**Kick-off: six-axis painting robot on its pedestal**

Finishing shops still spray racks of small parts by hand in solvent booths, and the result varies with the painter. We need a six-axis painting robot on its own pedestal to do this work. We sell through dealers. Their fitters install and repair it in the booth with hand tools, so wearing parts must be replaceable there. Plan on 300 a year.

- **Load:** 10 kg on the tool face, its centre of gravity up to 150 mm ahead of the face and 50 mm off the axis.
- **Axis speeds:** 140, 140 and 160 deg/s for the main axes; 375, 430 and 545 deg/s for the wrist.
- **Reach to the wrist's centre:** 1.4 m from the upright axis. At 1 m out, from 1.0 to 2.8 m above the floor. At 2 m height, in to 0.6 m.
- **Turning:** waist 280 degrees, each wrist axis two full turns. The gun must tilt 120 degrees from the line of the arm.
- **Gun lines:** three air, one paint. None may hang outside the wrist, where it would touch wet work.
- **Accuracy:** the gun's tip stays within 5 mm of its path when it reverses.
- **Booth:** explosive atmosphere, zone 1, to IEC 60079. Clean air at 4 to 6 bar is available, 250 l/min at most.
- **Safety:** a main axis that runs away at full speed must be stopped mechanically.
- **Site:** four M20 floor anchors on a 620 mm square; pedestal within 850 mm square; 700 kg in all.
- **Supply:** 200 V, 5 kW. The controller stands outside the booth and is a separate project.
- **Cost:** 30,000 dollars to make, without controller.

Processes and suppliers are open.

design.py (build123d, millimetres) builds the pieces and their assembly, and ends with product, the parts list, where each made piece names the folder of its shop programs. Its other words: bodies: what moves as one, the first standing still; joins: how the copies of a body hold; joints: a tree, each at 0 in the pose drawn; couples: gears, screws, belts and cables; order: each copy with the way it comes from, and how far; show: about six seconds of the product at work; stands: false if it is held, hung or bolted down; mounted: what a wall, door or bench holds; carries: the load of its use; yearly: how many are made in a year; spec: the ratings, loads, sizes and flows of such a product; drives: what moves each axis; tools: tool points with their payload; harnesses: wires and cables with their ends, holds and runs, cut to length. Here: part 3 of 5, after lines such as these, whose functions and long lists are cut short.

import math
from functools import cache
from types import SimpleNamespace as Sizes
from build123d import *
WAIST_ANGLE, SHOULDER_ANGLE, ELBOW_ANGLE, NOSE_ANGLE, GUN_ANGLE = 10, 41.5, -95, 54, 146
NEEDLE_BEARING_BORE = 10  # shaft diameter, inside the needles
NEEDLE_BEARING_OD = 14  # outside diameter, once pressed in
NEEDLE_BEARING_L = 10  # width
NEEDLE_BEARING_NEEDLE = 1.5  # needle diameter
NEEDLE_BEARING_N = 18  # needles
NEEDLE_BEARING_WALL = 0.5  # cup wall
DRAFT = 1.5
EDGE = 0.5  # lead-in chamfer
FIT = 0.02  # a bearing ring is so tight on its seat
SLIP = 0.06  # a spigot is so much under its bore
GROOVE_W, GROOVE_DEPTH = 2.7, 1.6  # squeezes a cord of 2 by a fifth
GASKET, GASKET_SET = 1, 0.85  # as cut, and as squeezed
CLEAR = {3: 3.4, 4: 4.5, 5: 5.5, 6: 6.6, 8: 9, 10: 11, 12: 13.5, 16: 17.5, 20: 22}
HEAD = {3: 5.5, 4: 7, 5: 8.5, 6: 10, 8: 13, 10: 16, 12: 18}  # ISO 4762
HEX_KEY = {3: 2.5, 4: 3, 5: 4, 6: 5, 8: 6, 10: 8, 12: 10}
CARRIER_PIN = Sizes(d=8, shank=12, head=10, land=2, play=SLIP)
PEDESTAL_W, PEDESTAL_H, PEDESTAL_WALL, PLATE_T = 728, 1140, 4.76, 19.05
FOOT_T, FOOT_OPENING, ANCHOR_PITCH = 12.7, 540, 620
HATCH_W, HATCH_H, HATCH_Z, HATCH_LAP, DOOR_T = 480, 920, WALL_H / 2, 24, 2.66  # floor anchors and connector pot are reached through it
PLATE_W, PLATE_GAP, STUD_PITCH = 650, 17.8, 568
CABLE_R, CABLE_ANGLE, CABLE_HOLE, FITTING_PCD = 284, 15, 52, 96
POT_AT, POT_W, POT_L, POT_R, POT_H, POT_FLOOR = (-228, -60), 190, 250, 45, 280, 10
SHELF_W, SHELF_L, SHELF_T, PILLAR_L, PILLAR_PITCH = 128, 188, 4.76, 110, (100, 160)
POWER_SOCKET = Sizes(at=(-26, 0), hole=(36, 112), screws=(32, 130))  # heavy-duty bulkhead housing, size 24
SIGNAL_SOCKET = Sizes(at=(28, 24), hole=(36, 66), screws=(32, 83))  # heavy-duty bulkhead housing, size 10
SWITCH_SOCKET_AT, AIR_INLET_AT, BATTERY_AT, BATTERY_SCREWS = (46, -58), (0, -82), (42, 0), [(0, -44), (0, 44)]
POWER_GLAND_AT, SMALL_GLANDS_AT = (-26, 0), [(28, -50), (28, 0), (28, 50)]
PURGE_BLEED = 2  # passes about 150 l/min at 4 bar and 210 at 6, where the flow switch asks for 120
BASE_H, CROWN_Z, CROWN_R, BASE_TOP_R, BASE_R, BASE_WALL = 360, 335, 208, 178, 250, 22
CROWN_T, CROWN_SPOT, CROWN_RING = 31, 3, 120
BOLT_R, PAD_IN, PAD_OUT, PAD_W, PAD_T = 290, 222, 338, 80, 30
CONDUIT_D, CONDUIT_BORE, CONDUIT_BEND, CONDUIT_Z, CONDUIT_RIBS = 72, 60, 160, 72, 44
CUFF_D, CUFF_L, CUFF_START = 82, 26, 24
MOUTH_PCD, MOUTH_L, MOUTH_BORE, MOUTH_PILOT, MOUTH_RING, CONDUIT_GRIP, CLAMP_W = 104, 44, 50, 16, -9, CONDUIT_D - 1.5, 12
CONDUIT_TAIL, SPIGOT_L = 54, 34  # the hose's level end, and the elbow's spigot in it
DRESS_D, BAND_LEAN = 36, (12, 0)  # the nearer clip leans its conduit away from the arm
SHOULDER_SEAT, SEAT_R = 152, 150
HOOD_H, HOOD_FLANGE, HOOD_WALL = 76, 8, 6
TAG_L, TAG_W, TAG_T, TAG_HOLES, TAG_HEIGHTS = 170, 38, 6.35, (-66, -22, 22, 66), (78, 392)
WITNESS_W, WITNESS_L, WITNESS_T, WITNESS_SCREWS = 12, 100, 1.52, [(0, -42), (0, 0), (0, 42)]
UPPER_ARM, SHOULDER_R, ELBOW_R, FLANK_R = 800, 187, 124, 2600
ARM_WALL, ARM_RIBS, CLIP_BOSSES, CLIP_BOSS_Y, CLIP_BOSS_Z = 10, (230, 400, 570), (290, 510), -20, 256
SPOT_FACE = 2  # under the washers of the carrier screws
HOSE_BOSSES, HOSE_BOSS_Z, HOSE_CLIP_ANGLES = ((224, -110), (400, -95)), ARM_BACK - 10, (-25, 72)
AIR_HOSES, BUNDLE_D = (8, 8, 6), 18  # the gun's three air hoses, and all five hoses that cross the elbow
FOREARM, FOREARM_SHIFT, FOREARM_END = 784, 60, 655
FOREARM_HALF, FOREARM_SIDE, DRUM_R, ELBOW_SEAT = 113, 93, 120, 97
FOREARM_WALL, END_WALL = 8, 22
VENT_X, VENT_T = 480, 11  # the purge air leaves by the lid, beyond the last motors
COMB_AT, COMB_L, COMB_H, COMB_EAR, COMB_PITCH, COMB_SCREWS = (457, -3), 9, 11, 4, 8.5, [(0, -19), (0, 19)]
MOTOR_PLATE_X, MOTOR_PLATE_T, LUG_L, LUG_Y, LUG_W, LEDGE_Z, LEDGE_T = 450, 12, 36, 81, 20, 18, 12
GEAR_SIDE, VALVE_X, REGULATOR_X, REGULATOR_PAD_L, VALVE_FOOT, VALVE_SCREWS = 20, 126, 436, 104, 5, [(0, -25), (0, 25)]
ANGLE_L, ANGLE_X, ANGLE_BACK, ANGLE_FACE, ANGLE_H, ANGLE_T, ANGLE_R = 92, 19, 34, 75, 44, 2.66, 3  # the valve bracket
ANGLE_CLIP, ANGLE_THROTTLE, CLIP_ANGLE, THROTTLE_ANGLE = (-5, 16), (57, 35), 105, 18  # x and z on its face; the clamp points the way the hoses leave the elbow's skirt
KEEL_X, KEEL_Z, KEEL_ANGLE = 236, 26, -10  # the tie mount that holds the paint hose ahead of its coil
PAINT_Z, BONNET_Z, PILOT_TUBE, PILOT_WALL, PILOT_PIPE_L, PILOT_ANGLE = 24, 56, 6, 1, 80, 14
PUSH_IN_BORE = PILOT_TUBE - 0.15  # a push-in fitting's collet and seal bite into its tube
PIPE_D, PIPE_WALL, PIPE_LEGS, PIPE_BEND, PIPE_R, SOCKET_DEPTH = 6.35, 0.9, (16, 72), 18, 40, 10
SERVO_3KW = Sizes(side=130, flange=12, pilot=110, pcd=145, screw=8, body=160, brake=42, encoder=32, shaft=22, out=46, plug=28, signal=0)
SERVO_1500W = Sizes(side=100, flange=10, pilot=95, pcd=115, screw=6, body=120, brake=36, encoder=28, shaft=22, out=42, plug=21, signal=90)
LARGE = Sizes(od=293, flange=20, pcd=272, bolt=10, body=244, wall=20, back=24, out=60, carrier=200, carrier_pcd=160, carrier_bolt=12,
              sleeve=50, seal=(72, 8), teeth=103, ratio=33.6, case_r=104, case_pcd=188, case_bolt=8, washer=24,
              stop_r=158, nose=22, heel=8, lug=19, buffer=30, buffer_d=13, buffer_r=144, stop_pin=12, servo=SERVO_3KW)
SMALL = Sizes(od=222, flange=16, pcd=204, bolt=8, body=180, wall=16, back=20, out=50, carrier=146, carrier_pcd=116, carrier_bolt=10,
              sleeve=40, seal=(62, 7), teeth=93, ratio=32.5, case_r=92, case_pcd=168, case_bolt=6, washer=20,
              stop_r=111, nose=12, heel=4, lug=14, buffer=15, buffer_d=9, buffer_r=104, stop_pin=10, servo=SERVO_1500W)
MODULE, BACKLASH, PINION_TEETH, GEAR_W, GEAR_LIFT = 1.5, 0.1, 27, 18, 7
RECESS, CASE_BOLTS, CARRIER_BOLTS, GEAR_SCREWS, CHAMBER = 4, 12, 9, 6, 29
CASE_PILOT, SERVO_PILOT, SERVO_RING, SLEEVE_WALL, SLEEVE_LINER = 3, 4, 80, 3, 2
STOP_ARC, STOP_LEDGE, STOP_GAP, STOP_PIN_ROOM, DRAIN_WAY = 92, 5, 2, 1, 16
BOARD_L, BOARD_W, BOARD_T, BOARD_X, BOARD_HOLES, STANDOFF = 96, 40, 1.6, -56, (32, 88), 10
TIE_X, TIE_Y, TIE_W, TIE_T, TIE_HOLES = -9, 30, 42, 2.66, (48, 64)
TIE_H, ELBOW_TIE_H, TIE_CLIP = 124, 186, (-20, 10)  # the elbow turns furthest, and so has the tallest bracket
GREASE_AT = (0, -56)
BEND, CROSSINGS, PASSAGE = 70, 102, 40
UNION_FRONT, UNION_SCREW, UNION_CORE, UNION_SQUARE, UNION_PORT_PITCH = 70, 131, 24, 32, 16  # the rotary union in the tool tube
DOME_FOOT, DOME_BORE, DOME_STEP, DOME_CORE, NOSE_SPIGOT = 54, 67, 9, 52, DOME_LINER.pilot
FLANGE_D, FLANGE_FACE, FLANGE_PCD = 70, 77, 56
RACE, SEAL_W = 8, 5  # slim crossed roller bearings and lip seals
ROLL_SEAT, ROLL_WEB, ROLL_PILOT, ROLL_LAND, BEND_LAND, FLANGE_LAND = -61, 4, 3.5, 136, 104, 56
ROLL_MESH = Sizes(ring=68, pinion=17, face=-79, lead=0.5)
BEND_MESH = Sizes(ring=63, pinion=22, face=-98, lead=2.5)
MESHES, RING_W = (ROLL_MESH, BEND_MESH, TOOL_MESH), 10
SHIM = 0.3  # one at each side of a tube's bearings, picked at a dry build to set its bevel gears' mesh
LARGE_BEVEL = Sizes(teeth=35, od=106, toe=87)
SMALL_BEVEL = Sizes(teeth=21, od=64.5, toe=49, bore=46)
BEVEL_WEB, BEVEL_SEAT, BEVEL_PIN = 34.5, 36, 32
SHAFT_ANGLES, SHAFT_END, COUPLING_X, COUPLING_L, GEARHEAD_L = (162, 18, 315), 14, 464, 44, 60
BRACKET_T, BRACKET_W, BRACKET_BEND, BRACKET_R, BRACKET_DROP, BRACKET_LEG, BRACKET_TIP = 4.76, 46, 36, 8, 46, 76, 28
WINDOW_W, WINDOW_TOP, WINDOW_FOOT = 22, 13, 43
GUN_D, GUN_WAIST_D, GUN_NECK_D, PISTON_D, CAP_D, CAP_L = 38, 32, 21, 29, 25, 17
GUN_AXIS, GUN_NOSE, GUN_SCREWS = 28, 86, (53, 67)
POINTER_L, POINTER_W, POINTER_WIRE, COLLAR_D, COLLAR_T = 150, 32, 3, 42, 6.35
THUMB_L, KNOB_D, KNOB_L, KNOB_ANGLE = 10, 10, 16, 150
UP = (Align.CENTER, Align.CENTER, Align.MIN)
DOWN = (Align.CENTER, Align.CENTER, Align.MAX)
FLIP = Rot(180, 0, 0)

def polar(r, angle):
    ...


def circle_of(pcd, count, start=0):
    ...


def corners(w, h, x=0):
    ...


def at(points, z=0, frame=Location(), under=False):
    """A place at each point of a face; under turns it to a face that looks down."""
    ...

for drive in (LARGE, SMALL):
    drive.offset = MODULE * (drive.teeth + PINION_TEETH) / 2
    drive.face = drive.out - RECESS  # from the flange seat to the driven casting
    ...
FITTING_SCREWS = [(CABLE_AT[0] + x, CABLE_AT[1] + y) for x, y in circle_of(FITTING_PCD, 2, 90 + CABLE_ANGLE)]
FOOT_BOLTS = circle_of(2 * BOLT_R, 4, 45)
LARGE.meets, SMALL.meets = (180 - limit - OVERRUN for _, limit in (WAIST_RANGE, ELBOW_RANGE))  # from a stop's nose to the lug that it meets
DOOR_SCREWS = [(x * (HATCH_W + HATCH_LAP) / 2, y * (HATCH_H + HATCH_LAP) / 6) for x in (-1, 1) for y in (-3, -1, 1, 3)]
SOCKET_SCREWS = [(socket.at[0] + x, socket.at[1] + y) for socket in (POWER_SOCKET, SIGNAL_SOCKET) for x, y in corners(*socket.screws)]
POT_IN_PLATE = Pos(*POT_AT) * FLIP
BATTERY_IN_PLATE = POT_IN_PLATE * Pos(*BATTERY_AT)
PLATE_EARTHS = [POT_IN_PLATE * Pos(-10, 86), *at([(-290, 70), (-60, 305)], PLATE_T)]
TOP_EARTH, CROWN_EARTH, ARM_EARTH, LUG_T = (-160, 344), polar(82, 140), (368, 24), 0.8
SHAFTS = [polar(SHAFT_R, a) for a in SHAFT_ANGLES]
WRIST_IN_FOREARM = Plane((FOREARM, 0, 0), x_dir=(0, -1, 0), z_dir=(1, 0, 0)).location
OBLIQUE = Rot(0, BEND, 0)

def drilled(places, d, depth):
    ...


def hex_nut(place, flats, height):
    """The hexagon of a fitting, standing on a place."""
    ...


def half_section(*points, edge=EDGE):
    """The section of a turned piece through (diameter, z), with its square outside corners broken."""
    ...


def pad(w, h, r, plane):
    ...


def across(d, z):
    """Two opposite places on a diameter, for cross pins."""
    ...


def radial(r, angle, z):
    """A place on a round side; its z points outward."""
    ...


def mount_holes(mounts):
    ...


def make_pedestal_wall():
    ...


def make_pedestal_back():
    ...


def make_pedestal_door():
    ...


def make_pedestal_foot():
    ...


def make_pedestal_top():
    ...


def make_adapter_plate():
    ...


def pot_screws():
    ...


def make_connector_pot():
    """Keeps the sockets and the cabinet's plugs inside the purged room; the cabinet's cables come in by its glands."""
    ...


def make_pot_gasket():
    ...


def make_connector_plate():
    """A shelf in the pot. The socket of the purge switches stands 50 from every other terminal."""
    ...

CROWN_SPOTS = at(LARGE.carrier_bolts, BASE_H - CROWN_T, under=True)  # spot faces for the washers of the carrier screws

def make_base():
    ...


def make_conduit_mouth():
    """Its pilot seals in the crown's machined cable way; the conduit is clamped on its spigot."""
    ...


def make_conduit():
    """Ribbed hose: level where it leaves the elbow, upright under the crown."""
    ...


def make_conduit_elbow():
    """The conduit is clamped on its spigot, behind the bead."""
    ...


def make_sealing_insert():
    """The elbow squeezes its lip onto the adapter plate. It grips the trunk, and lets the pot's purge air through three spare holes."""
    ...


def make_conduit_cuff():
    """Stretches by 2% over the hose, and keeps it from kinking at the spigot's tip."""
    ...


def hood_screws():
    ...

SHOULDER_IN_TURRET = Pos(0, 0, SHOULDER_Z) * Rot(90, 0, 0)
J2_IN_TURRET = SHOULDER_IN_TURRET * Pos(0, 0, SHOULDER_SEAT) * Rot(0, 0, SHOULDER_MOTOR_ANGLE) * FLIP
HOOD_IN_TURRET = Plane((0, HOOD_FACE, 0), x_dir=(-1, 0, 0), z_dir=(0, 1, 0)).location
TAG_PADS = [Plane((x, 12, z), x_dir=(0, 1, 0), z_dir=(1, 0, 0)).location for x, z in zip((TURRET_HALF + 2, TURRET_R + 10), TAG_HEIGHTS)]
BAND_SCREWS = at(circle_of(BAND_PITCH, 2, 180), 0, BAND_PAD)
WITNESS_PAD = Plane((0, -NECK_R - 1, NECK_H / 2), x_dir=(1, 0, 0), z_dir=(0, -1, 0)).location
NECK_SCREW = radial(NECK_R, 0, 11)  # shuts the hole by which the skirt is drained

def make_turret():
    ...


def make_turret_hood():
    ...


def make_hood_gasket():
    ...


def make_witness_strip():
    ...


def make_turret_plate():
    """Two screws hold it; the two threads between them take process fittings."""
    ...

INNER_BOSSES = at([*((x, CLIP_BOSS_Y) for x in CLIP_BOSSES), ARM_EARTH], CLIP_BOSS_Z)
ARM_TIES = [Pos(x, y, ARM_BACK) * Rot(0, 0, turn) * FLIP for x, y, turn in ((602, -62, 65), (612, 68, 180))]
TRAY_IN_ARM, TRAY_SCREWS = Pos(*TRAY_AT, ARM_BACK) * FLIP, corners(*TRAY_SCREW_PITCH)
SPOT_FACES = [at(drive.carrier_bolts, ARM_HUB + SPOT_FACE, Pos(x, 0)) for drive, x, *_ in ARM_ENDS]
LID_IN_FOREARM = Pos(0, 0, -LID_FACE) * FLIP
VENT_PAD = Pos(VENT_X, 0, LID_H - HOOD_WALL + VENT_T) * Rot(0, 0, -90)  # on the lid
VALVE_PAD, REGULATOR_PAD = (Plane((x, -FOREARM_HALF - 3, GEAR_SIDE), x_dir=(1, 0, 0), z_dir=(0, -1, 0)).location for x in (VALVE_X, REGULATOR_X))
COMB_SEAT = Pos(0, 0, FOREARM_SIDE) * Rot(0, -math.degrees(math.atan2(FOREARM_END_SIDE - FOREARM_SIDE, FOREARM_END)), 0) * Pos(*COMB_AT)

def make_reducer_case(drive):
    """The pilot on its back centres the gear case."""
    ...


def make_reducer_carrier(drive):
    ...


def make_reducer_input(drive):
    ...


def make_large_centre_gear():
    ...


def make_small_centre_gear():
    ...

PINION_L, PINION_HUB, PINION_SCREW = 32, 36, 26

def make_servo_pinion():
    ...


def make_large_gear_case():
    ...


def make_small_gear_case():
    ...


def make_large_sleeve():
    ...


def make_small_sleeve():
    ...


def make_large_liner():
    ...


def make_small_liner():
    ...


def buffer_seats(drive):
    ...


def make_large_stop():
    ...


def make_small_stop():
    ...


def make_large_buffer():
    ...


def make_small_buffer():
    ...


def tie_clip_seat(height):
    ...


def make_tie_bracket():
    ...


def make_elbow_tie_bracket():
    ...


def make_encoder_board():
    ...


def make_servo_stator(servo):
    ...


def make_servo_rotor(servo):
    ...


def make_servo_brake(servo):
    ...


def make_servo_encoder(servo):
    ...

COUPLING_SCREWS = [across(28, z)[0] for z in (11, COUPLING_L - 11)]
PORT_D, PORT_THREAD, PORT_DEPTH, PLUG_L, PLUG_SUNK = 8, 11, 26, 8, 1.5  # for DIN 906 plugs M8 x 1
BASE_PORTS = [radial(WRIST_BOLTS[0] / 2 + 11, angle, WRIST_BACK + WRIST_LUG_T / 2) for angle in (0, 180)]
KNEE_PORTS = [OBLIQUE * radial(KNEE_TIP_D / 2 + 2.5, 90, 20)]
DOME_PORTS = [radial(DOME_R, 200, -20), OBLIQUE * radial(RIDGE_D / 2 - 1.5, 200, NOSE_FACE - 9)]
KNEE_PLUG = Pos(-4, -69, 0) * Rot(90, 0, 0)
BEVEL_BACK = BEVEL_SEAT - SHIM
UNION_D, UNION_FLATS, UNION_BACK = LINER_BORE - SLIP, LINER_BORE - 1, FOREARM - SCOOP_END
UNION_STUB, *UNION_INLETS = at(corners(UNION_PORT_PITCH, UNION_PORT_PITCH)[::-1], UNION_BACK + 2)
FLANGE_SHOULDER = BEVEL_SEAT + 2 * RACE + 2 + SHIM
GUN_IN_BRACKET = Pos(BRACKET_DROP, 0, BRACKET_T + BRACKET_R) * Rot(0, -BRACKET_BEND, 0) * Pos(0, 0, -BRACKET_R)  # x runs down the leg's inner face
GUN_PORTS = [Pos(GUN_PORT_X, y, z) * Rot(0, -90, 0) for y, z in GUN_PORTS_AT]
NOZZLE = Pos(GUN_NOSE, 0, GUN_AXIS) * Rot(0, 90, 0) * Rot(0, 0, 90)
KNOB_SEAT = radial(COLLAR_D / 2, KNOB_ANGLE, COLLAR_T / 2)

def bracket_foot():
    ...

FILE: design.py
def bracket_leg():
    with BuildSketch() as leg:
        Polygon((0, -BRACKET_W / 2), (BRACKET_LEG, -BRACKET_TIP / 2), (BRACKET_LEG, BRACKET_TIP / 2), (0, BRACKET_W / 2), align=None)
        fillet(leg.vertices().group_by(Axis.X)[-1], 8)
        with BuildSketch(mode=Mode.SUBTRACT) as window:
            with Locations((WINDOW_TOP + WINDOW_W / 2, 0)):
                Circle(WINDOW_W / 2)
                Rectangle(WINDOW_FOOT - WINDOW_TOP - WINDOW_W / 2, WINDOW_W, align=(Align.MIN, Align.CENTER))
            fillet(window.vertices().group_by(Axis.X)[-1], 3)
        with Locations([(x, 0) for x in GUN_SCREWS]):
            Circle(CLEAR[6] / 2, mode=Mode.SUBTRACT)
    return leg.sketch


def make_gun_bracket():
    with BuildPart() as bracket:
        extrude(bracket_foot(), BRACKET_T)
        revolve(bracket.faces().sort_by(Axis.X)[-1], Axis((BRACKET_DROP, 0, BRACKET_T + BRACKET_R), (0, -1, 0)), BRACKET_BEND)
        extrude(GUN_IN_BRACKET * bracket_leg(), -BRACKET_T)
    return bracket.part


def make_spray_gun():
    """Needle knob and piston cap on top, a round body that tapers to its neck, retaining ring and horned air cap; the hoses come down onto four bosses."""
    with BuildPart() as gun:
        revolve(NOZZLE * half_section((0, -84), (14, -84), (14, -77), (8, -77), (8, -72), (PISTON_D - 6, -72), (PISTON_D, -69), (PISTON_D, -56), (PISTON_D - 4, -56),
                                      (PISTON_D - 4, -53), (GUN_D - 4, -53), (GUN_D, -50), (GUN_WAIST_D, -14), (GUN_NECK_D, -8), (GUN_NECK_D, -3), (CAP_D + 3, -3),
                                      (CAP_D + 3, 0), (CAP_D - SLIP, 0), (CAP_D - SLIP, CAP_L - 5), (CAP_D - 5, CAP_L), (0, CAP_L)), Axis(NOZZLE))
        with Locations(*at(circle_of(14, 2, 90), CAP_L, NOZZLE)):
            Cone(2.8, 1.8, 6, align=UP)
        with Locations(NOZZLE * Pos(0, 0, CAP_L)):
            Cone(2, 1, 2, align=UP)
        with BuildSketch():
            with Locations((sum(GUN_SCREWS) / 2, 0)):
                RectangleRounded(27, 18, 6)
        extrude(amount=GUN_AXIS)
        for port in GUN_PORTS:
            with BuildSketch(Plane(port * Pos(0, 0, -16))):
                Circle(7)
            with BuildSketch(Plane(Pos(GUN_NOSE - 24, port.position.Y / 3, (port.position.Z + 2 * GUN_AXIS) / 3) * Rot(0, -90, 0))):
                Circle(5)
            loft()
            hex_nut(port * Pos(0, 0, -16), 11, 9)
        with Locations(*GUN_PORTS):
            Cylinder(5, 8, align=DOWN)
        drilled(at([(x, 0) for x in GUN_SCREWS], under=True), 6, 10)
    return gun.part


def make_pointer_collar():
    """Sits on the air cap while paths are taught, and comes off for painting. Its wire pointer is meant to bend if it strikes the work."""
    with BuildPart() as collar:
        Cylinder(COLLAR_D / 2, COLLAR_T, align=UP)
        drilled([Pos(0, 0, COLLAR_T)], CAP_D, COLLAR_T)
        drilled(at(circle_of(POINTER_W, 2), COLLAR_T), POINTER_WIRE + 0.1, COLLAR_T)
        drilled([KNOB_SEAT], 3, THUMB_L)
    return collar.part


def pointer_path():
    with BuildLine(Plane.XZ) as path:
        Line((POINTER_W / 2, 0), (POINTER_W / 2, 12))
        slant = math.degrees(math.atan((POINTER_W / 2 - 3.5) / (POINTER_L - 16)))
        start = JernArc((POINTER_W / 2, 12), (0, 1), 20, slant)
        x, z = (start @ 1).X, (start @ 1).Z
        tip = polar(3.5, slant)[0]
        top = z + (x - tip) / math.tan(math.radians(slant))
        Line((x, z), (tip, top))
        RadiusArc((tip, top), (-tip, top), -3.5)
        Line((-tip, top), (-x, z))
        RadiusArc((-x, z), (-POINTER_W / 2, 12), -20)
        Line((-POINTER_W / 2, 12), (-POINTER_W / 2, 0))
    return path.wire()


def make_pointer():
    with BuildPart() as pointer:
        with BuildSketch():
            with Locations((POINTER_W / 2, 0)):
                Circle(POINTER_WIRE / 2)
        sweep(path=pointer_path())
    return pointer.part


# ---------------------------------------------------------------- standard parts and small units

def hex_socket(size, z, depth):
    with BuildSketch(Plane.XY.offset(z)) as socket:
        RegularPolygon(size / 2, 6, major_radius=False)
    extrude(socket.sketch, -depth, mode=Mode.SUBTRACT)


@cache
def make_cap_screw(d, length):
    with BuildPart() as screw:
        Cylinder(HEAD[d] / 2, d, align=UP)
        Cylinder(d / 2, length, align=DOWN)
        hex_socket(HEX_KEY[d], d, 0.55 * d)
    return screw.part


@cache
def make_button_screw(d, length):
    r, h = {4: 3.8, 5: 4.75, 6: 5.25}[d], 0.55 * d
    with BuildPart() as screw:
        with BuildSketch(Plane.XZ):
            with BuildLine():
                Polyline((0.42 * d, h), (0, h), (0, -length), (d / 2, -length), (d / 2, 0), (r, 0), (r, 0.5))
                RadiusArc((r, 0.5), (0.42 * d, h), -d)
            make_face()
        revolve(axis=Axis.Z)
        hex_socket(HEX_KEY[d - 1], h, 0.35 * d)
    return screw.part


@cache
def make_set_screw(d, length):
    with BuildPart() as screw:
        Cylinder(d / 2, length, align=DOWN)
        hex_socket(d / 2, 0, 2)
    return screw.part


@cache
def make_pin(d, length, align=UP):
    with BuildPart() as pin:
        Cylinder(d / 2, length, align=align)
        chamfer(pin.edges().filter_by(GeomType.CIRCLE), d / 12)
    return pin.part


def make_diamond_pin(size):
    """The shank lies under z = 0. The head bears only on two lands, at +y and -y, and so leaves its hole free along x."""
    shank, head, lead, slope = size.d + FIT, size.d - size.play, size.d / 4, math.tan(math.radians(30))
    tip = (math.sqrt(head ** 2 - size.land ** 2) + size.land / slope) / 2
    with BuildPart() as pin:
        revolve(half_section((0, -size.shank), (shank, -size.shank), (shank, 0), (head, 0), (head, size.head - lead), (head - lead, size.head), (0, size.head)), Axis.Z)
        with BuildSketch() as flats:
            Circle(size.d)
            Polygon((tip * slope, 0), (0, tip), (-tip * slope, 0), (0, -tip), align=None, mode=Mode.SUBTRACT)
        extrude(flats.sketch, size.head, mode=Mode.SUBTRACT)
    return pin.part


@cache
def make_spring_pin(d, length):
    with BuildPart() as pin:
        add(make_pin(d, length))
        Hole(0.3 * d)
        Box(d, 0.12 * d, length, align=(Align.MIN, Align.CENTER, Align.MIN), mode=Mode.SUBTRACT)
    return pin.part


def make_thumb_screw():
    with BuildPart() as screw:
        revolve(half_section((0, -THUMB_L), (3, -THUMB_L), (3, 0), (KNOB_D - 3, 0), (KNOB_D, 3), (KNOB_D, KNOB_L - 2), (KNOB_D - 3, KNOB_L), (0, KNOB_L), edge=0.3), Axis.Z)
    return screw.part


@cache
def make_nut(d, flats, height):
    with BuildPart() as nut:
        with BuildSketch():
            RegularPolygon(flats / 2, 6, major_radius=False)
        extrude(amount=height)
        revolve(half_section((d, 0), (flats - 1, 0), (1.2 * flats, 2), (1.2 * flats, height - 2), (flats - 1, height), (d, height), edge=0), Axis.Z, mode=Mode.INTERSECT)
    return nut.part


@cache
def make_ring(bore, outside, width):
    """A washer, or one ring of a bearing."""
    with BuildPart() as ring:
        revolve(half_section((bore, 0), (outside, 0), (outside, width), (bore, width), edge=0.3), Axis.Z)
    return ring.part


@cache
def make_inner_race(bore):
    """With its crossed rollers."""
    with BuildPart() as race:
        revolve(half_section((bore, 0), (bore + 6, 0), (bore + 6, 1.5), (bore + 8, 1.5), (bore + 13, RACE / 2), (bore + 8, RACE - 1.5), (bore + 6, RACE - 1.5),
                             (bore + 6, RACE), (bore, RACE), edge=0.3), Axis.Z)
    return race.part


@cache
def make_outer_race(bore):
    with BuildPart() as race:
        revolve(half_section((bore + 10, 0), (bore + 2 * RACE, 0), (bore + 2 * RACE, RACE), (bore + 10, RACE), (bore + 10, 5.55), (bore + 13.1, RACE / 2), (bore + 10, 2.45), edge=0.3), Axis.Z)
    return race.part


@cache
def make_lip_seal(d, outside, width):
    shape = ((1, 0), (1, 1), (0.75, 1), (0.75, 0.3), (0.4, 0.3), (0.4, 0.9), (0, 0.8), (0, 0.65), (0.2, 0))
    with BuildPart() as seal:
        revolve(half_section(*[(d + a * (outside - d), b * width) for a, b in shape], edge=0), Axis.Z)
    return seal.part


@cache
def make_o_ring(bore, cord=2):
    with BuildPart() as ring:
        Torus(bore / 2 + 1, cord / 2)
    return ring.part


def make_needle_bearing_cup():
    with BuildPart() as cup:
        Cylinder(NEEDLE_BEARING_OD / 2, NEEDLE_BEARING_L)
        fillet(cup.edges().filter_by(GeomType.CIRCLE), 0.8 * NEEDLE_BEARING_WALL)  # drawn and rolled over
        Cylinder(NEEDLE_BEARING_OD / 2 - NEEDLE_BEARING_WALL, NEEDLE_BEARING_L - 2 * NEEDLE_BEARING_WALL, mode=Mode.SUBTRACT)
        Cylinder(NEEDLE_BEARING_BORE / 2 + 0.2 * NEEDLE_BEARING_NEEDLE, NEEDLE_BEARING_L, mode=Mode.SUBTRACT)  # the lips keep the cage in
    return Pos(0, 0, NEEDLE_BEARING_L / 2) * cup.part


def make_needle_bearing_needles():
    middle, room = (NEEDLE_BEARING_BORE + NEEDLE_BEARING_NEEDLE) / 2, NEEDLE_BEARING_L - 2 * NEEDLE_BEARING_WALL
    with BuildPart() as needles:
        Cylinder(middle + 0.25 * NEEDLE_BEARING_NEEDLE, room - 0.2)  # the cage
        Cylinder(middle - 0.2 * NEEDLE_BEARING_NEEDLE, room, mode=Mode.SUBTRACT)
        with PolarLocations(middle, NEEDLE_BEARING_N):
            Cylinder(NEEDLE_BEARING_NEEDLE / 2 - 0.01, room - 0.4 * NEEDLE_BEARING_NEEDLE - 0.6)
    return Pos(0, 0, NEEDLE_BEARING_L / 2) * needles.part


@cache
def make_key(size, length):
    with BuildPart() as key:
        with BuildSketch(Plane((0, -0.6 * size, 0), x_dir=(0, 0, 1), z_dir=(0, 1, 0))):
            SlotOverall(length, size)
        extrude(amount=size)
    return key.part


def make_grease_plug():
    with BuildPart() as plug:
        Cylinder(7, 3, align=UP)
        Cylinder(5, 8, align=DOWN)
        hex_socket(5, 3, 5)
    return plug.part


def make_taper_plug():
    with BuildPart() as plug:
        Cylinder(PORT_D / 2, PLUG_L, align=DOWN)  # its thread tapers 1:16
        chamfer(plug.edges().filter_by(GeomType.CIRCLE), EDGE)
        hex_socket(PORT_D / 2, 0, PLUG_L / 2)
    return plug.part


def make_standoff(d, flats, length, stud):
    with BuildPart() as post:
        with BuildSketch():
            RegularPolygon(flats / 2, 6, major_radius=False)
        extrude(amount=length)
        Cylinder(d / 2, stud, align=DOWN)
        drilled([Pos(0, 0, length)], d, stud + 1)
    return post.part


def make_hose_clamp():
    with BuildPart() as clamp:
        Cylinder(CONDUIT_GRIP / 2 + 0.8, CLAMP_W)
        with Locations(Pos(CONDUIT_D / 2 + 5, 0) * Rot(90, 0, 0)):
            Box(12, CLAMP_W + 2, 20)
            Cylinder(3.5, 16, align=UP)
        Hole(CONDUIT_GRIP / 2)
    return clamp.part


def clip_eye(d):
    """The middle of a P-clip's loop; the bundle runs along its z."""
    return Pos(d / 2 + 11, 0, d / 2 + 2.5) * Rot(-90, 0, 0)


@cache
def make_p_clip(d):
    with BuildPart() as clip:
        with Locations((-8, 0, 0)):
            Box(d / 2 + 19, 15, 2, align=(Align.MIN, Align.CENTER, Align.MIN))
        with Locations(clip_eye(d)):
            Cylinder(d / 2 + 2.4, 15)
            Cylinder(d / 2, 15, mode=Mode.SUBTRACT)
        drilled([Pos(0, 0, 2)], CLEAR[6], 2)
    return clip.part


def make_tie_mount():
    with BuildPart() as mount:
        Box(28, 28, 3, align=UP)
        Box(10, 14, 8, align=UP)
        with Locations((0, 0, 3)):
            Box(10, 8, 2.5, align=UP, mode=Mode.SUBTRACT)
        drilled(mount_holes([Pos(0, 0, 3)]), CLEAR[3], 3)
    return mount.part


def make_heavy_socket(size):
    (w, length), pitch = size.hole, size.screws[1]
    with BuildPart() as socket:
        extrude(pad(w + 8, pitch + 10, 4, Plane.XY), 4)
        extrude(pad(w + 7, length + 7, 4, Plane.XY), 28)
        extrude(pad(w - 1, length - 1, 3, Plane.XY), -12)
        extrude(pad(w - 2, length - 2, 3, Plane.XY.offset(28)), -12, mode=Mode.SUBTRACT)
        drilled(at(corners(*size.screws), 4), CLEAR[4], 4)
    return socket.part


def make_fitting(d, flats, length, bore=4, thread=9):
    """Screws into a wall: an air fitting, a valve, a panel socket, or a gland with its transport plug."""
    with BuildPart() as fitting:
        with BuildSketch():
            RegularPolygon(flats / 2, 6, major_radius=False)
        extrude(amount=8)
        Cylinder(flats / 2 - 0.5, length, align=UP)
        Cylinder(d / 2, thread, align=DOWN)
        if bore:
            Hole(bore / 2)
    return fitting.part


FLOW_PORT, BATTERY_PORT = radial(28, 0, 34), Pos(-22, -20, 18) * Rot(0, -90, 0) * Rot(0, 0, 90)


def make_flow_switch():
    with BuildPart() as switch:
        revolve(half_section((20, 0), (30, 0), (30, 50), (14, 50), (14, 11), (20, 11)), Axis.Z)
        with Locations(FLOW_PORT):
            Cylinder(6, 16, align=DOWN)
    return switch.part


def make_battery_box():
    with BuildPart() as box:
        extrude(pad(20, 100, 4, Plane.XY), 3)
        extrude(pad(32, 68, 4, Plane.XY), 32)
        with Locations(BATTERY_PORT):
            Box(14, 8, 7, align=DOWN)
        drilled(at(BATTERY_SCREWS, 3), CLEAR[5], 3)
    return box.part


SWITCH_PORT = Pos(-26, 0, 18) * Rot(0, -90, 0)


def make_pressure_switch():
    with BuildPart() as switch:
        extrude(pad(BOARD_W, BOARD_L, 4, Plane.XY), 1.6)
        extrude(pad(36, 60, 8, Plane.XY), 32)
        Cylinder(6, 42, align=UP)
        with Locations(SWITCH_PORT):
            Cylinder(5.5, 9, align=DOWN)
        drilled(at(corners(*BOARD_HOLES), 1.6), CLEAR[3], 1.6)
    return switch.part


# ---------------------------------------------------------------- paint gear

CLIP_SEAT, THROTTLE_SEAT = (Pos(x, ANGLE_FACE, z) * Rot(-90, 0, 0) for x, z in (ANGLE_CLIP, ANGLE_THROTTLE))
PILOT_INLET, PILOT_OUTLET = Pos(-36, 0, 28) * Rot(0, -90, 0), Pos(-4, 0, 84) * Rot(0, -40, 0)
PAINT_INLET, PAINT_OUTLET = Pos(-21, 0, PAINT_Z) * Rot(0, -90, 0), Pos(38, 0, PAINT_Z) * Rot(0, 90, 0)
BONNET_PORT = Pos(0, 0, BONNET_Z) * Rot(0, -PILOT_ANGLE, 0) * Rot(0, 0, 180)
AIR_ELBOW_MOUTH = Pos(17, 0, 9) * Rot(0, 90, 0)
PAINT_ELBOW_MOUTH = Pos(22, 0, 16) * Rot(0, 90, 0)
BALL_VALVE_MOUTH = Pos(0, 0, 46)
THROTTLE_MOUTHS = [Pos(10 + side * 17, -15, 7) * Rot(0, side * 90, 0) for side in (-1, 1)]
COUPLER_MOUTH = Pos(0, 0, 34)
COMB_EYES = [Pos(0, k * COMB_PITCH, COMB_H / 2) * Rot(0, 90, 0) for k in (-1, 1, 0)]


def make_hose_comb():
    """Holds the three air hoses flat on the forearm, under what the folded upper arm sweeps."""
    with BuildPart() as comb:
        with BuildSketch():
            SlotCenterToCenter(2 * COMB_SCREWS[1][1], COMB_L, rotation=90)
        extrude(amount=COMB_EAR)
        Box(COMB_L, 2 * COMB_PITCH + COMB_H, COMB_H, align=UP)
        fillet(comb.faces().sort_by(Axis.Z)[-1].edges().filter_by(Axis.X), COMB_H / 2)
        for eye, bore in zip(COMB_EYES, AIR_HOSES):
            drilled([eye * Pos(0, 0, COMB_L / 2)], bore, COMB_L)
        drilled(at(COMB_SCREWS, COMB_EAR), CLEAR[4], COMB_EAR)
    return comb.part


def make_valve_bracket():
    """Its back lies under the pilot valve; its face carries the clamp of the hoses and the throttle."""
    inner = ANGLE_FACE - ANGLE_T
    with BuildPart() as bracket:
        with BuildSketch(Plane.YZ.offset(ANGLE_X)) as side:
            Polygon((-ANGLE_BACK, 0), (ANGLE_FACE, 0), (ANGLE_FACE, ANGLE_H), (inner, ANGLE_H), (inner, ANGLE_T), (-ANGLE_BACK, ANGLE_T), align=None)
            fillet(side.vertices().sort_by_distance((inner, ANGLE_T))[0], ANGLE_R)
            fillet(side.vertices().sort_by_distance((ANGLE_FACE, 0))[0], ANGLE_R + ANGLE_T)
        extrude(amount=ANGLE_L / 2, both=True)
        drilled(at(VALVE_SCREWS, ANGLE_T), CLEAR[5], ANGLE_T)
        drilled([CLIP_SEAT], CLEAR[6], ANGLE_T)
        drilled([THROTTLE_SEAT], 4, ANGLE_T)
    return bracket.part


def valve_foot():
    extrude(pad(24, 62, 4, Plane.XY), VALVE_FOOT)
    drilled(at(VALVE_SCREWS, VALVE_FOOT), CLEAR[5], VALVE_FOOT)


def make_pilot_valve():
    """Sets the air on the paint regulator's diaphragm."""
    with BuildPart() as valve:
        valve_foot()
        extrude(pad(48, 34, 4, Plane((-7, 0, 0))), 54)
        extrude(pad(42, 28, 4, Plane((-7, 0, 54))), 14)
        with Locations(PILOT_OUTLET):
            Cone(12, 7, 26, align=DOWN)
        with Locations(PILOT_INLET):
            Cylinder(4.5, 6, align=DOWN)
        with Locations(Pos(17, 0, 36) * Rot(0, 90, 0)):
            Cylinder(7, 8, align=UP)
            with Locations((0, 0, 8)):
                Cylinder(11, 14, align=UP)
        drilled([PILOT_OUTLET], 5, 6)
    return valve.part


def make_paint_regulator():
    """A barrel for the paint, the two flanges of its diaphragm, and the bonnet for the pilot air."""
    with BuildPart() as valve:
        valve_foot()
        revolve(half_section((0, 0), (16, 0), (16, 35), (38, 35), (38, 40), (34, 40), (34, 41), (38, 41), (38, 46), (32, 46), (24, BONNET_Z - 3), (0, BONNET_Z - 3)), Axis.Z)
        revolve(PAINT_INLET * half_section((0, 0), (16, 0), (23, -7), (23, -33), (15, -41), (11, -41), (11, -50), (0, -50), edge=0), Axis(PAINT_INLET))
        hex_nut(PAINT_OUTLET * FLIP, 14, 12)
        with Locations(BONNET_PORT):
            Cylinder(6, 7, align=DOWN)
        drilled([BONNET_PORT], 5, 6)
        drilled([PAINT_INLET], 10, 9)
        drilled([PAINT_OUTLET], PIPE_D, SOCKET_DEPTH)
    return valve.part


def make_ball_valve():
    spindle = Pos(0, 0, 22) * Rot(-90, 0, 0)
    with BuildPart() as valve:
        revolve(half_section((0, -8), (10, -8), (10, 0), (13, 0), (13, BALL_VALVE_MOUTH.position.Z), (0, BALL_VALVE_MOUTH.position.Z)), Axis.Z)
        for z, flats, height in ((0, 14, 6), (10, 19, 24), (37, 14, 7)):
            hex_nut(Pos(0, 0, z), flats, height)
        with Locations(spindle):
            Cylinder(4.5, 19, align=UP)
        with BuildSketch(Plane(spindle * Pos(0, -38, 14))):
            SlotOverall(90, 14, rotation=90)
            with Locations((0, -10)):
                SlotOverall(62, 6, rotation=90, mode=Mode.SUBTRACT)
        extrude(amount=3)
    return valve.part


def make_air_elbow():
    with BuildPart() as elbow:
        Cylinder(2.5, 4, align=DOWN)
        hex_nut(Location(), 10, 3)
        Cylinder(4.8, 9, align=UP)
        with Locations(AIR_ELBOW_MOUTH):
            Cylinder(5.5, 23, align=DOWN)
            Cylinder(6.2, 3, align=DOWN)
        drilled([AIR_ELBOW_MOUTH], PUSH_IN_BORE, SOCKET_DEPTH)
    return elbow.part


def make_throttle():
    """Damps the pilot air; it lies beside its screw lug."""
    with BuildPart() as throttle:
        extrude(pad(12, 22, 5, Plane((0, -5, 0))), 4)
        end = THROTTLE_MOUTHS[1]
        revolve(end * half_section((0, 0), (11, 0), (11, -5), (13.6, -7), (13.6, -27), (11, -29), (11, -34), (0, -34)), Axis(end))
        with Locations(Pos(10, -15, 7) * Rot(90, 0, 0)):
            Cylinder(4.5, 14, align=UP)
        drilled([Pos(0, 0, 4)], CLEAR[4], 4)
    return throttle.part


def make_coupler():
    length = COUPLER_MOUTH.position.Z
    with BuildPart() as coupler:
        revolve(half_section((PUSH_IN_BORE, 0), (12, 0), (12, 12), (9, 12), (9, 17), (15, 17), (15, length - 4), (11, length), (4, length), (4, SOCKET_DEPTH),
                             (PUSH_IN_BORE, SOCKET_DEPTH)), Axis.Z)
    return coupler.part


def make_pilot_pipe():
    with BuildPart() as pipe:
        Cylinder(PILOT_TUBE / 2, PILOT_PIPE_L, align=UP)
        Hole(PILOT_TUBE / 2 - PILOT_WALL)
    return pipe.part


PIPE_END = Pos(-PIPE_R, 0, PIPE_LEGS[0]) * Rot(0, -PIPE_BEND, 0) * Pos(PIPE_R, 0, PIPE_LEGS[1])


def make_paint_pipe():
    with BuildPart() as pipe:
        with BuildLine(Plane.XZ) as path:
            Line((0, 0), (0, PIPE_LEGS[0]))
            bend = JernArc((0, PIPE_LEGS[0]), (0, 1), PIPE_R, PIPE_BEND)
            PolarLine(bend @ 1, PIPE_LEGS[1], 90 + PIPE_BEND)
        with BuildSketch():
            Circle(PIPE_D / 2)
            Circle(PIPE_D / 2 - PIPE_WALL, mode=Mode.SUBTRACT)
        sweep(path=path.wire())
    return pipe.part


def make_paint_elbow():
    """Its ferrule bites on a pipe; the blue paint hose goes on its other leg."""
    corner = PAINT_ELBOW_MOUTH.position
    with BuildPart() as elbow:
        hex_nut(Location(), 12, 7)
        Cylinder(5.5, corner.Z, align=UP)
        with Locations(PAINT_ELBOW_MOUTH):
            Cylinder(6.5, corner.X + 6, align=DOWN)
        fillet(elbow.faces().sort_by(Axis.X).filter_by(Plane.YZ)[0].edges(), 2)
        drilled([FLIP], PIPE_D, SOCKET_DEPTH)
    return elbow.part


# ---------------------------------------------------------------- places

def bearing_of(frame, point):
    """The angle about the frame's z at which it sees a point."""
    p = (frame.inverse() * Pos(point)).position
    return math.degrees(math.atan2(p.Y, p.X))


def meshed(gear, teeth, mate, mate_teeth):
    """The mate's frame, turned by under half a pitch so that its teeth stand in the gear's gaps."""
    on_gear, on_mate = (bearing_of(a, (b * Pos(0, 0, 10)).position) for a, b in ((gear, mate), (mate, gear)))
    pitch = 360 / mate_teeth
    return mate * Rot(0, 0, (on_mate + on_gear * teeth / mate_teeth) % pitch - pitch / 2)


PLATE = Pos(0, 0, PEDESTAL_H + PLATE_GAP)
FEET = PLATE * Pos(0, 0, PLATE_T)

WALLS = [Rot(0, 0, turn) * Pos(PEDESTAL_WALL / 2, PEDESTAL_WALL - PEDESTAL_W / 2, FOOT_T) * Rot(90, 0, 0) for turn in (0, 90, 180, 270)]
DOOR = WALLS[3] * Pos(0, HATCH_Z, PEDESTAL_WALL)
POT_SEAT, BATTERY = PLATE * POT_IN_PLATE, PLATE * BATTERY_IN_PLATE
POT, SHELF = POT_SEAT * Pos(0, 0, GASKET_SET), POT_SEAT * Pos(0, 0, PILLAR_L)
CONDUIT = FEET * Rot(0, 0, CABLE_ANGLE)
CONDUIT_END = CONDUIT * Pos(-CONDUIT_BEND - CONDUIT_TAIL, 0, CONDUIT_Z) * Rot(0, 90, 0) * Rot(0, 0, 90)
MOUTH = FEET * Pos(0, 0, BASE_H - CROWN_T) * FLIP
TURRET = FEET * Pos(0, 0, BASE_H) * Rot(0, 0, WAIST_ANGLE)
HOOD = TURRET * HOOD_IN_TURRET
ARM = TURRET * SHOULDER_IN_TURRET * Rot(0, 0, SHOULDER_ANGLE)
FORE = ARM * Pos(UPPER_ARM, 0, FOREARM_SHIFT) * Rot(0, 0, ELBOW_ANGLE)
LID = FORE * LID_IN_FOREARM
J1, J2, J3 = TURRET * Pos(0, 0, LARGE.face), TURRET * J2_IN_TURRET, FORE * Pos(0, 0, ELBOW_SEAT) * FLIP
MAIN = ((J1, LARGE), (J2, LARGE), (J3, SMALL))
CARRIERS = (FEET * Pos(0, 0, BASE_H + LARGE.face), ARM * Pos(0, 0, SHOULDER_SEAT) * FLIP, ARM * Pos(UPPER_ARM, 0, FOREARM_SHIFT + ELBOW_SEAT) * FLIP)
CARRIER_SCREWS = [[FEET * spot * Pos(0, 0, -CROWN_SPOT) for spot in CROWN_SPOTS], *[[ARM * spot * Pos(0, 0, -SPOT_FACE) for spot in spots] for spots in SPOT_FACES]]
SLEEVES = [c * Pos(0, 0, 6 - d.out) for c, (j, d) in zip(CARRIERS, MAIN)]
SLEEVE_SEALS = [j * Pos(0, 0, d.back + CHAMBER + d.seal[1] + 0.5) * FLIP for j, d in MAIN]  # their lips face the grease
CASE_TOPS = [j * Pos(0, 0, d.top) for j, d in MAIN]
SERVOS = [j * Pos(d.offset, 0, d.top) for j, d in MAIN]
ROTORS = [meshed(j, d.teeth, servo, PINION_TEETH) for (j, d), servo in zip(MAIN, SERVOS)]
PINIONS = [rotor * Pos(0, 0, -d.servo.out) for (j, d), rotor in zip(MAIN, ROTORS)]
CASE_SCREWS = [at(d.plain_bolts, -d.flange, j, under=True) for j, d in MAIN]
STOPS = [j * Pos(0, 0, -d.flange) * FLIP for j, d in MAIN]
STOP_BOLTS = [at(d.stop_bolts, STOP_LEDGE, stop) for stop, (j, d) in zip(STOPS, MAIN)]
BUFFERS = [[stop * place for place in buffer_seats(d)] for stop, (j, d) in zip(STOPS, MAIN)]
VENT = LID * Pos(0, 0, GASKET_SET) * VENT_PAD
FLOW_SWITCH = VENT * Pos(0, 0, -VENT_T) * FLIP
BOARDS = [top * Pos(BOARD_X, 0) for top in CASE_TOPS]

KNEE = FORE * WRIST_IN_FOREARM
SLANT = KNEE * OBLIQUE
DOME = SLANT * Pos(0, 0, CROSSINGS) * Rot(0, 0, 180 - NOSE_ANGLE)
NOSE = DOME * OBLIQUE
FLANGE = NOSE * Rot(0, 0, GUN_ANGLE)
DOME_BEVEL = DOME * Pos(0, 0, -CROSSINGS)
IDLER_END = meshed(FLANGE, SMALL_BEVEL.teeth, DOME * FLIP, SMALL_BEVEL.teeth)
IDLER = IDLER_END * FLIP * Pos(0, 0, -CROSSINGS)
TOOL_TUBE = meshed(IDLER, SMALL_BEVEL.teeth, KNEE * FLIP, SMALL_BEVEL.teeth)
BEND_TUBE = meshed(DOME_BEVEL, LARGE_BEVEL.teeth, KNEE * FLIP, LARGE_BEVEL.teeth)
SMALL_BEVELS = (TOOL_TUBE, IDLER, IDLER_END, FLANGE)
CORE_RACES = [KNEE * Pos(0, 0, -BEVEL_SEAT - RACE), KNEE * Pos(0, 0, BEND_MESH.face - 12), *[f * Pos(0, 0, BEVEL_SEAT + z) for f in (SLANT, NOSE) for z in (0, RACE + 2)]]
TUBE_RACES = [KNEE * Pos(0, 0, z) for z in (ROLL_SEAT - RACE, ROLL_MESH.face - RING_W)]
CORE_SHIMS = [f * Pos(0, 0, z) for f, far in ((TOOL_TUBE, 12 - BEND_MESH.face), (IDLER, DOME_FOOT), (FLANGE, FLANGE_SHOULDER - SHIM)) for z in (BEVEL_BACK, far)]
TUBE_SHIMS = [BEND_TUBE * Pos(0, 0, z) for z in (-ROLL_SEAT - SHIM, RING_W - ROLL_MESH.face)]
PINION_SHAFTS = [meshed(gear, mesh.ring, KNEE * Pos(*p) * Rot(0, 0, turn), mesh.pinion)
                 for gear, mesh, p, turn in zip((KNEE, BEND_TUBE * FLIP, TOOL_TUBE * FLIP), MESHES, SHAFTS, (180, 180, 205))]
WRIST_PORTS = [KNEE * port for port in BASE_PORTS + KNEE_PORTS] + [DOME * port for port in DOME_PORTS]
MOTOR_PLATE = KNEE * Pos(0, 0, MOTOR_PLATE_X - FOREARM)
GEARHEADS = at(SHAFTS, 0, MOTOR_PLATE, under=True)
OUTPUTS = [shaft * Pos(0, 0, MOTOR_PLATE_X - FOREARM) * Rot(0, 180, 0) for shaft in PINION_SHAFTS]
WRIST_SERVOS = [head * Pos(0, 0, GEARHEAD_L) for head in GEARHEADS]
COUPLINGS = [shaft * Pos(0, 0, COUPLING_X - FOREARM) for shaft in PINION_SHAFTS]
BRACKET = FLANGE * Pos(0, 0, FLANGE_FACE)
GUN = BRACKET * GUN_IN_BRACKET
COLLAR = GUN * NOZZLE
STEM = KNEE * Rot(0, 180, 0)
UNION_SCREWS = [TOOL_TUBE * place for place in across(UNION_FLATS + 8, UNION_SCREW)]
TRAY = ARM * TRAY_IN_ARM
ANGLE, REGULATOR, COMB = FORE * VALVE_PAD, FORE * REGULATOR_PAD, FORE * COMB_SEAT
VALVE = ANGLE * Pos(0, 0, ANGLE_T)
ELBOW_CLIP, THROTTLE = ANGLE * CLIP_SEAT * Rot(0, 0, CLIP_ANGLE), ANGLE * THROTTLE_SEAT * Rot(0, 0, THROTTLE_ANGLE)
BALL_VALVE, PAINT_PIPE = REGULATOR * PAINT_INLET, REGULATOR * PAINT_OUTLET * Pos(0, 0, -SOCKET_DEPTH)
AIR_ELBOWS = (VALVE * PILOT_OUTLET * Rot(0, 0, 80), REGULATOR * BONNET_PORT)
PILOT_PIPE = AIR_ELBOWS[1] * AIR_ELBOW_MOUTH * Pos(0, 0, -SOCKET_DEPTH)
COUPLER = PILOT_PIPE * Pos(0, 0, PILOT_PIPE_L - SOCKET_DEPTH)
PAINT_ELBOWS = (PAINT_PIPE * PIPE_END * Pos(0, 0, -SOCKET_DEPTH) * Rot(0, 0, 40), STEM * UNION_STUB * Rot(0, 0, -80))

BONDS = [ARM * INNER_BOSSES[-1], *[PLATE * p for p in PLATE_EARTHS], *at([CROWN_EARTH], BASE_H - CROWN_T, FEET, under=True), Pos(*TOP_EARTH, PEDESTAL_H)]
ARM_CLIPS = [ARM * Pos(x, CLIP_BOSS_Y, CLIP_BOSS_Z) * Rot(0, 0, 90) for x in CLIP_BOSSES]
JOINT_CLIPS = [top * tie_clip_seat(height) for top, height in zip(CASE_TOPS, (TIE_H, TIE_H, ELBOW_TIE_H))]
DRESS_CLIPS = [p * Rot(0, 0, turn) for p, turn in zip([TURRET * p for p in BAND_SCREWS] + at(HOSE_BOSSES, HOSE_BOSS_Z, ARM, under=True), BAND_LEAN + HOSE_CLIP_ANGLES)]
TIE_MOUNTS = [WALLS[k] * Pos(x, z - FOOT_T, PEDESTAL_WALL) for k, x, z in ((0, -100, 968), (0, 180, 986), (1, -160, 984), (1, 125, 1000))]
TIE_MOUNTS += [FORE * Pos(x, side * (FOREARM_HALF - FOREARM_WALL)) * Rot(side * (90 - DRAFT), 0, 0) * Pos(0, -16 * side) for x, side in ((150, 1), (185, -1))]
TIE_MOUNTS += [FORE * Pos(KEEL_X, -FOREARM_HALF) * Rot(90 - DRAFT, 0, 0) * Pos(0, KEEL_Z) * Rot(0, 0, KEEL_ANGLE)] + [ARM * p for p in ARM_TIES]
TIE_MOUNTS += [MOTOR_PLATE * Pos(0, 30) * FLIP * Rot(0, 0, 90)]

if __name__ == "__main__":
    def each(piece, places):
        return [place * piece for place in places]

    def lifted(places, z):
        return [place * Pos(0, 0, z) for place in places]

    def on_large(points, z, under=False):
        return at(points, z, J1, under) + at(points, z, J2, under)

    assembly = Compound(children=[
        Location() * make_pedestal_foot(),  # Pedestal foot-1
        *each(make_pedestal_wall(), WALLS[:3]),  # Pedestal wall
        WALLS[3] * make_pedestal_back(),  # Pedestal back-1
        Pos(0, 0, PEDESTAL_H - PLATE_T) * make_pedestal_top(),  # Pedestal top-1
        *each(make_cap_screw(6, 10), lifted(BONDS, LUG_T)),  # Earth screw
        *each(make_tie_mount(), TIE_MOUNTS),  # Tie mount
        *each(make_cap_screw(3, 8), lifted(mount_holes(TIE_MOUNTS[7:9]), 3)),  # Mount screw
        DOOR * make_pedestal_door(),  # Pedestal door-1
        *each(make_button_screw(5, 8), at(DOOR_SCREWS, DOOR_T, DOOR)),  # Door screw
        *each(make_standoff(6, 10, PILLAR_L, 10), at(corners(*PILLAR_PITCH), 0, POT_SEAT)),  # Pillar
        SHELF * make_connector_plate(),  # Connector plate-1
        *each(make_cap_screw(6, 12), at(corners(*PILLAR_PITCH), SHELF_T, SHELF)),  # Connector plate screw
        SHELF * Pos(*POWER_SOCKET.at, SHELF_T) * make_heavy_socket(POWER_SOCKET),  # Power socket-1
        SHELF * Pos(*SIGNAL_SOCKET.at, SHELF_T) * make_heavy_socket(SIGNAL_SOCKET),  # Signal socket-1
        *each(make_cap_screw(4, 10), at(SOCKET_SCREWS, SHELF_T + 4, SHELF)),  # Socket screw
        SHELF * Pos(*SWITCH_SOCKET_AT, SHELF_T) * make_fitting(16, 19, 18, bore=0),  # Switch socket-1
        SHELF * Pos(*AIR_INLET_AT, SHELF_T) * make_fitting(10, 14, 20, PURGE_BLEED),  # Purge inlet-1
        BATTERY * make_battery_box(),  # Battery box-1
        *each(make_cap_screw(5, 10), at(BATTERY_SCREWS, 3, BATTERY)),  # Battery screw
        POT_SEAT * make_pot_gasket(),  # Pot gasket-1
        POT * make_connector_pot(),  # Connector pot-1
        *each(make_cap_screw(5, 16), at(pot_screws(), HOOD_FLANGE, POT)),  # Pot screw
        POT * Pos(*POWER_GLAND_AT, POT_H) * make_fitting(32, 36, 34, bore=0),  # Large gland-1
        *each(make_fitting(20, 24, 26, bore=0), at(SMALL_GLANDS_AT, POT_H, POT)),  # Small gland
        *each(make_pin(16, 100, DOWN), at(corners(STUD_PITCH, STUD_PITCH), PEDESTAL_H + 82)),  # Levelling stud
        *each(make_ring(17, 30, 3), at(corners(STUD_PITCH, STUD_PITCH), PEDESTAL_H)),  # Levelling washer
        *each(make_nut(16, 24, 14.8), at(corners(STUD_PITCH, STUD_PITCH), -14.8, PLATE) + at(corners(STUD_PITCH, STUD_PITCH), 0, FEET)),  # Levelling nut
        PLATE * make_adapter_plate(),  # Adapter plate-1
        *each(make_pin(20, 80, DOWN), at(FOOT_BOLTS, 61, FEET)),  # Foot stud
        FEET * make_base(),  # Base-1
        *each(make_ring(21, 37, 3), at(FOOT_BOLTS, PAD_T, FEET)),  # Foot washer
        *each(make_nut(20, 30, 18), at(FOOT_BOLTS, PAD_T + 3, FEET)),  # Foot nut
        FEET * Pos(0, 0, BASE_H - RECESS - GROOVE_DEPTH / 2) * make_o_ring(CROWN_RING),  # Crown O-ring-1
        MOUTH * make_conduit_mouth(),  # Conduit mouth-1
        MOUTH * Pos(0, 0, MOUTH_RING) * make_o_ring(LARGE.sleeve + 8 - GROOVE_DEPTH),  # Mouth O-ring-1
        *each(make_hose_clamp(), (MOUTH * Pos(0, 0, MOUTH_L - CLAMP_W), CONDUIT_END * Pos(0, 0, CLAMP_W) * FLIP)),  # Conduit clamp
        CONDUIT * Pos(0, 0, CONDUIT_Z) * make_conduit(),  # Conduit-1
        CONDUIT_END * Pos(0, 0, CUFF_START) * make_conduit_cuff(),  # Conduit cuff-1
        CONDUIT * Pos(-CABLE_R, 0) * make_conduit_elbow(),  # Conduit elbow-1
        CONDUIT * Pos(-CABLE_R, 0) * make_sealing_insert(),  # Sealing insert-1
        *each(make_cap_screw(6, 16), at(circle_of(MOUTH_PCD, 3), 6, MOUTH) + at(FITTING_SCREWS, 6, FEET)),  # Conduit screw

        *each(make_reducer_case(LARGE), (J1, J2)),  # Large reducer case
        *each(make_reducer_carrier(LARGE), CARRIERS[:2]),  # Large reducer carrier
        *each(make_reducer_input(LARGE), (J1, J2)),  # Large reducer input
        *each(make_cap_screw(10, 35), CASE_SCREWS[0] + CASE_SCREWS[1]),  # Large reducer screw
        *each(make_ring(13, LARGE.washer, 2.5), CARRIER_SCREWS[0] + CARRIER_SCREWS[1]),  # Large carrier washer
        *each(make_cap_screw(12, 45), lifted(CARRIER_SCREWS[0] + CARRIER_SCREWS[1], 2.5)),  # Large carrier screw
        *each(make_o_ring(LARGE.chamber + 6), lifted((J1, J2), LARGE.back - 0.8)),  # Large case O-ring
        *each(make_o_ring(LARGE.carrier - 14), lifted((J1, J2), 0.8 - LARGE.out)),  # Large carrier O-ring
        *each(make_large_centre_gear(), lifted((J1, J2), LARGE.back + GEAR_LIFT)),  # Large centre gear
        *each(make_large_sleeve(), SLEEVES[:2]),  # Large cable sleeve
        *each(make_large_liner(), SLEEVES[:2]),  # Large sleeve liner
        *each(make_o_ring(LARGE.sleeve + 5), lifted(SLEEVES[:2], 4 + GROOVE_DEPTH / 2)),  # Large sleeve O-ring
        *each(make_large_gear_case(), lifted((J1, J2), LARGE.back)),  # Large gear case
        *each(make_lip_seal(LARGE.sleeve, *LARGE.seal), SLEEVE_SEALS[:2]),  # Large sleeve seal
        *each(make_cap_screw(8, 65), on_large(LARGE.case_bolts, LARGE.top)),  # Large gear case screw
        *each(make_servo_stator(SERVO_3KW), SERVOS[:2]),  # Large servo stator
        *each(make_servo_rotor(SERVO_3KW), ROTORS[:2]),  # Large servo rotor
        *each(make_servo_brake(SERVO_3KW), SERVOS[:2]),  # Large servo brake
        *each(make_servo_encoder(SERVO_3KW), SERVOS[:2]),  # Large servo encoder
        *each(make_cap_screw(8, 25), on_large(LARGE.servo_screws, LARGE.top + SERVO_3KW.flange)),  # Large servo screw
        *each(make_large_stop(), STOPS[:2]),  # Large stop
        *each(make_cap_screw(10, 40), STOP_BOLTS[0] + STOP_BOLTS[1]),  # Large stop bolt
        *each(make_large_buffer(), BUFFERS[0] + BUFFERS[1]),  # Large buffer

        J3 * make_reducer_case(SMALL),  # Small reducer case-1
        CARRIERS[2] * make_reducer_carrier(SMALL),  # Small reducer carrier-1
        J3 * make_reducer_input(SMALL),  # Small reducer input-1
        *each(make_cap_screw(8, 30), CASE_SCREWS[2]),  # Small reducer screw
        *each(make_ring(10.5, SMALL.washer, 2), CARRIER_SCREWS[2]),  # Small carrier washer
        *each(make_cap_screw(10, 50), lifted(CARRIER_SCREWS[2], 2)),  # Small carrier screw
        J3 * Pos(0, 0, SMALL.back - 0.8) * make_o_ring(SMALL.chamber + 6),  # Small case O-ring-1
        J3 * Pos(0, 0, 0.8 - SMALL.out) * make_o_ring(SMALL.carrier - 14),  # Small carrier O-ring-1
        J3 * Pos(0, 0, SMALL.back + GEAR_LIFT) * make_small_centre_gear(),  # Small centre gear-1
        SLEEVES[2] * make_small_sleeve(),  # Small cable sleeve-1
        SLEEVES[2] * make_small_liner(),  # Small sleeve liner-1
        SLEEVES[2] * Pos(0, 0, 4 + GROOVE_DEPTH / 2) * make_o_ring(SMALL.sleeve + 5),  # Small sleeve O-ring-1
        J3 * Pos(0, 0, SMALL.back) * make_small_gear_case(),  # Small gear case-1
        SLEEVE_SEALS[2] * make_lip_seal(SMALL.sleeve, *SMALL.seal),  # Small sleeve seal-1
        *each(make_cap_screw(6, 60), at(SMALL.case_bolts, SMALL.top, J3)),  # Small gear case screw
        SERVOS[2] * make_servo_stator(SERVO_1500W),  # Small servo stator-1
        ROTORS[2] * make_servo_rotor(SERVO_1500W),  # Small servo rotor-1
        SERVOS[2] * make_servo_brake(SERVO_1500W),  # Small servo brake-1
        SERVOS[2] * make_servo_encoder(SERVO_1500W),  # Small servo encoder-1
        *each(make_cap_screw(6, 20), at(SMALL.servo_screws, SMALL.top + SERVO_1500W.flange, J3)),  # Small servo screw
        STOPS[2] * make_small_stop(),  # Small stop-1
        *each(make_cap_screw(8, 35), STOP_BOLTS[2]),  # Small stop bolt
        *each(make_small_buffer(), BUFFERS[2]),  # Small buffer

        *each(make_diamond_pin(CARRIER_PIN), [c * Pos(*d.dowel, -d.out) for c, (j, d) in zip(CARRIERS, MAIN)]),  # Carrier dowel
        *each(make_pin(LARGE.stop_pin, 2 * LARGE.stop_pin_depth), [stop * Pos(*LARGE.stop_pin_at, -LARGE.stop_pin_depth) for stop in STOPS[:2]]),  # Stop dowel
        STOPS[2] * Pos(*SMALL.stop_pin_at, -SMALL.stop_pin_depth) * make_pin(SMALL.stop_pin, 2 * SMALL.stop_pin_depth),  # Elbow stop dowel-1
        *each(make_o_ring(SERVO_RING), lifted(SERVOS, -SERVO_PILOT - GROOVE_DEPTH / 2)),  # Servo O-ring
        *each(make_grease_plug(), [c * Pos(*d.drain, -d.out) * FLIP for c, (j, d) in zip(CARRIERS, MAIN)]),  # Drain plug
        *each(make_cap_screw(4, 12), [p for c, (j, d) in zip(CARRIERS, MAIN) for p in at(d.sleeve_screws, 6 - d.out, c, under=True)]),  # Sleeve screw
        *each(make_cap_screw(5, 20), [p for j, d in MAIN for p in at(d.gear_screws, d.back + GEAR_LIFT + 11, j)]),  # Centre gear screw
        *each(make_servo_pinion(), PINIONS),  # Servo pinion
        *each(make_key(6, 25), [p * Pos(0, SERVO_3KW.shaft / 2, PINION_L / 2) for p in PINIONS]),  # Pinion key
        *each(make_set_screw(5, 6), [p * across(SERVO_3KW.shaft + 12, PINION_SCREW)[0] for p in PINIONS] + lifted([c * s for c in COUPLINGS for s in COUPLING_SCREWS], -1)),  # Set screw
        *each(make_grease_plug(), [top * Pos(*GREASE_AT) for top in CASE_TOPS] + [KNEE * KNEE_PLUG]),  # Grease plug
        *each(make_tie_bracket(), CASE_TOPS[:2]),  # Tie bracket
        CASE_TOPS[2] * make_elbow_tie_bracket(),  # Elbow tie bracket-1
        *each(make_cap_screw(5, 12), [top * Pos(0, y, TIE_T) for top in CASE_TOPS for y in TIE_HOLES]),  # Tie bracket screw
        BOARDS[0] * make_pressure_switch(),  # Pressure switch-1
        *each(make_standoff(3, 5.5, STANDOFF, 6), [p for b in BOARDS[1:] for p in at(corners(*BOARD_HOLES), 0, b)]),  # Standoff
        *each(make_encoder_board(), lifted(BOARDS[1:], STANDOFF)),  # Encoder board
        *each(make_cap_screw(3, 8), [p for b, z in zip(BOARDS, (0, STANDOFF, STANDOFF)) for p in at(corners(*BOARD_HOLES), z + BOARD_T, b)]),  # Board screw

        TURRET * make_turret(),  # Turret-1
        HOOD * make_hood_gasket(),  # Hood gasket-1
        HOOD * Pos(0, 0, GASKET_SET) * make_turret_hood(),  # Turret hood-1
        *each(make_cap_screw(5, 16), at(hood_screws(), GASKET_SET + HOOD_FLANGE, HOOD)),  # Hood screw
        *each(make_turret_plate(), [TURRET * p for p in TAG_PADS]),  # Turret plate
        *each(make_button_screw(5, 16), [TURRET * p * Pos(x, 0, TAG_T) for p in TAG_PADS for x in TAG_HOLES[::3]]),  # Turret plate screw
        TURRET * WITNESS_PAD * make_witness_strip(),  # Witness strip-1
        *each(make_button_screw(4, 10), at(WITNESS_SCREWS, WITNESS_T, TURRET * WITNESS_PAD)),  # Witness screw
        TURRET * NECK_SCREW * make_cap_screw(6, 10),  # Neck screw-1
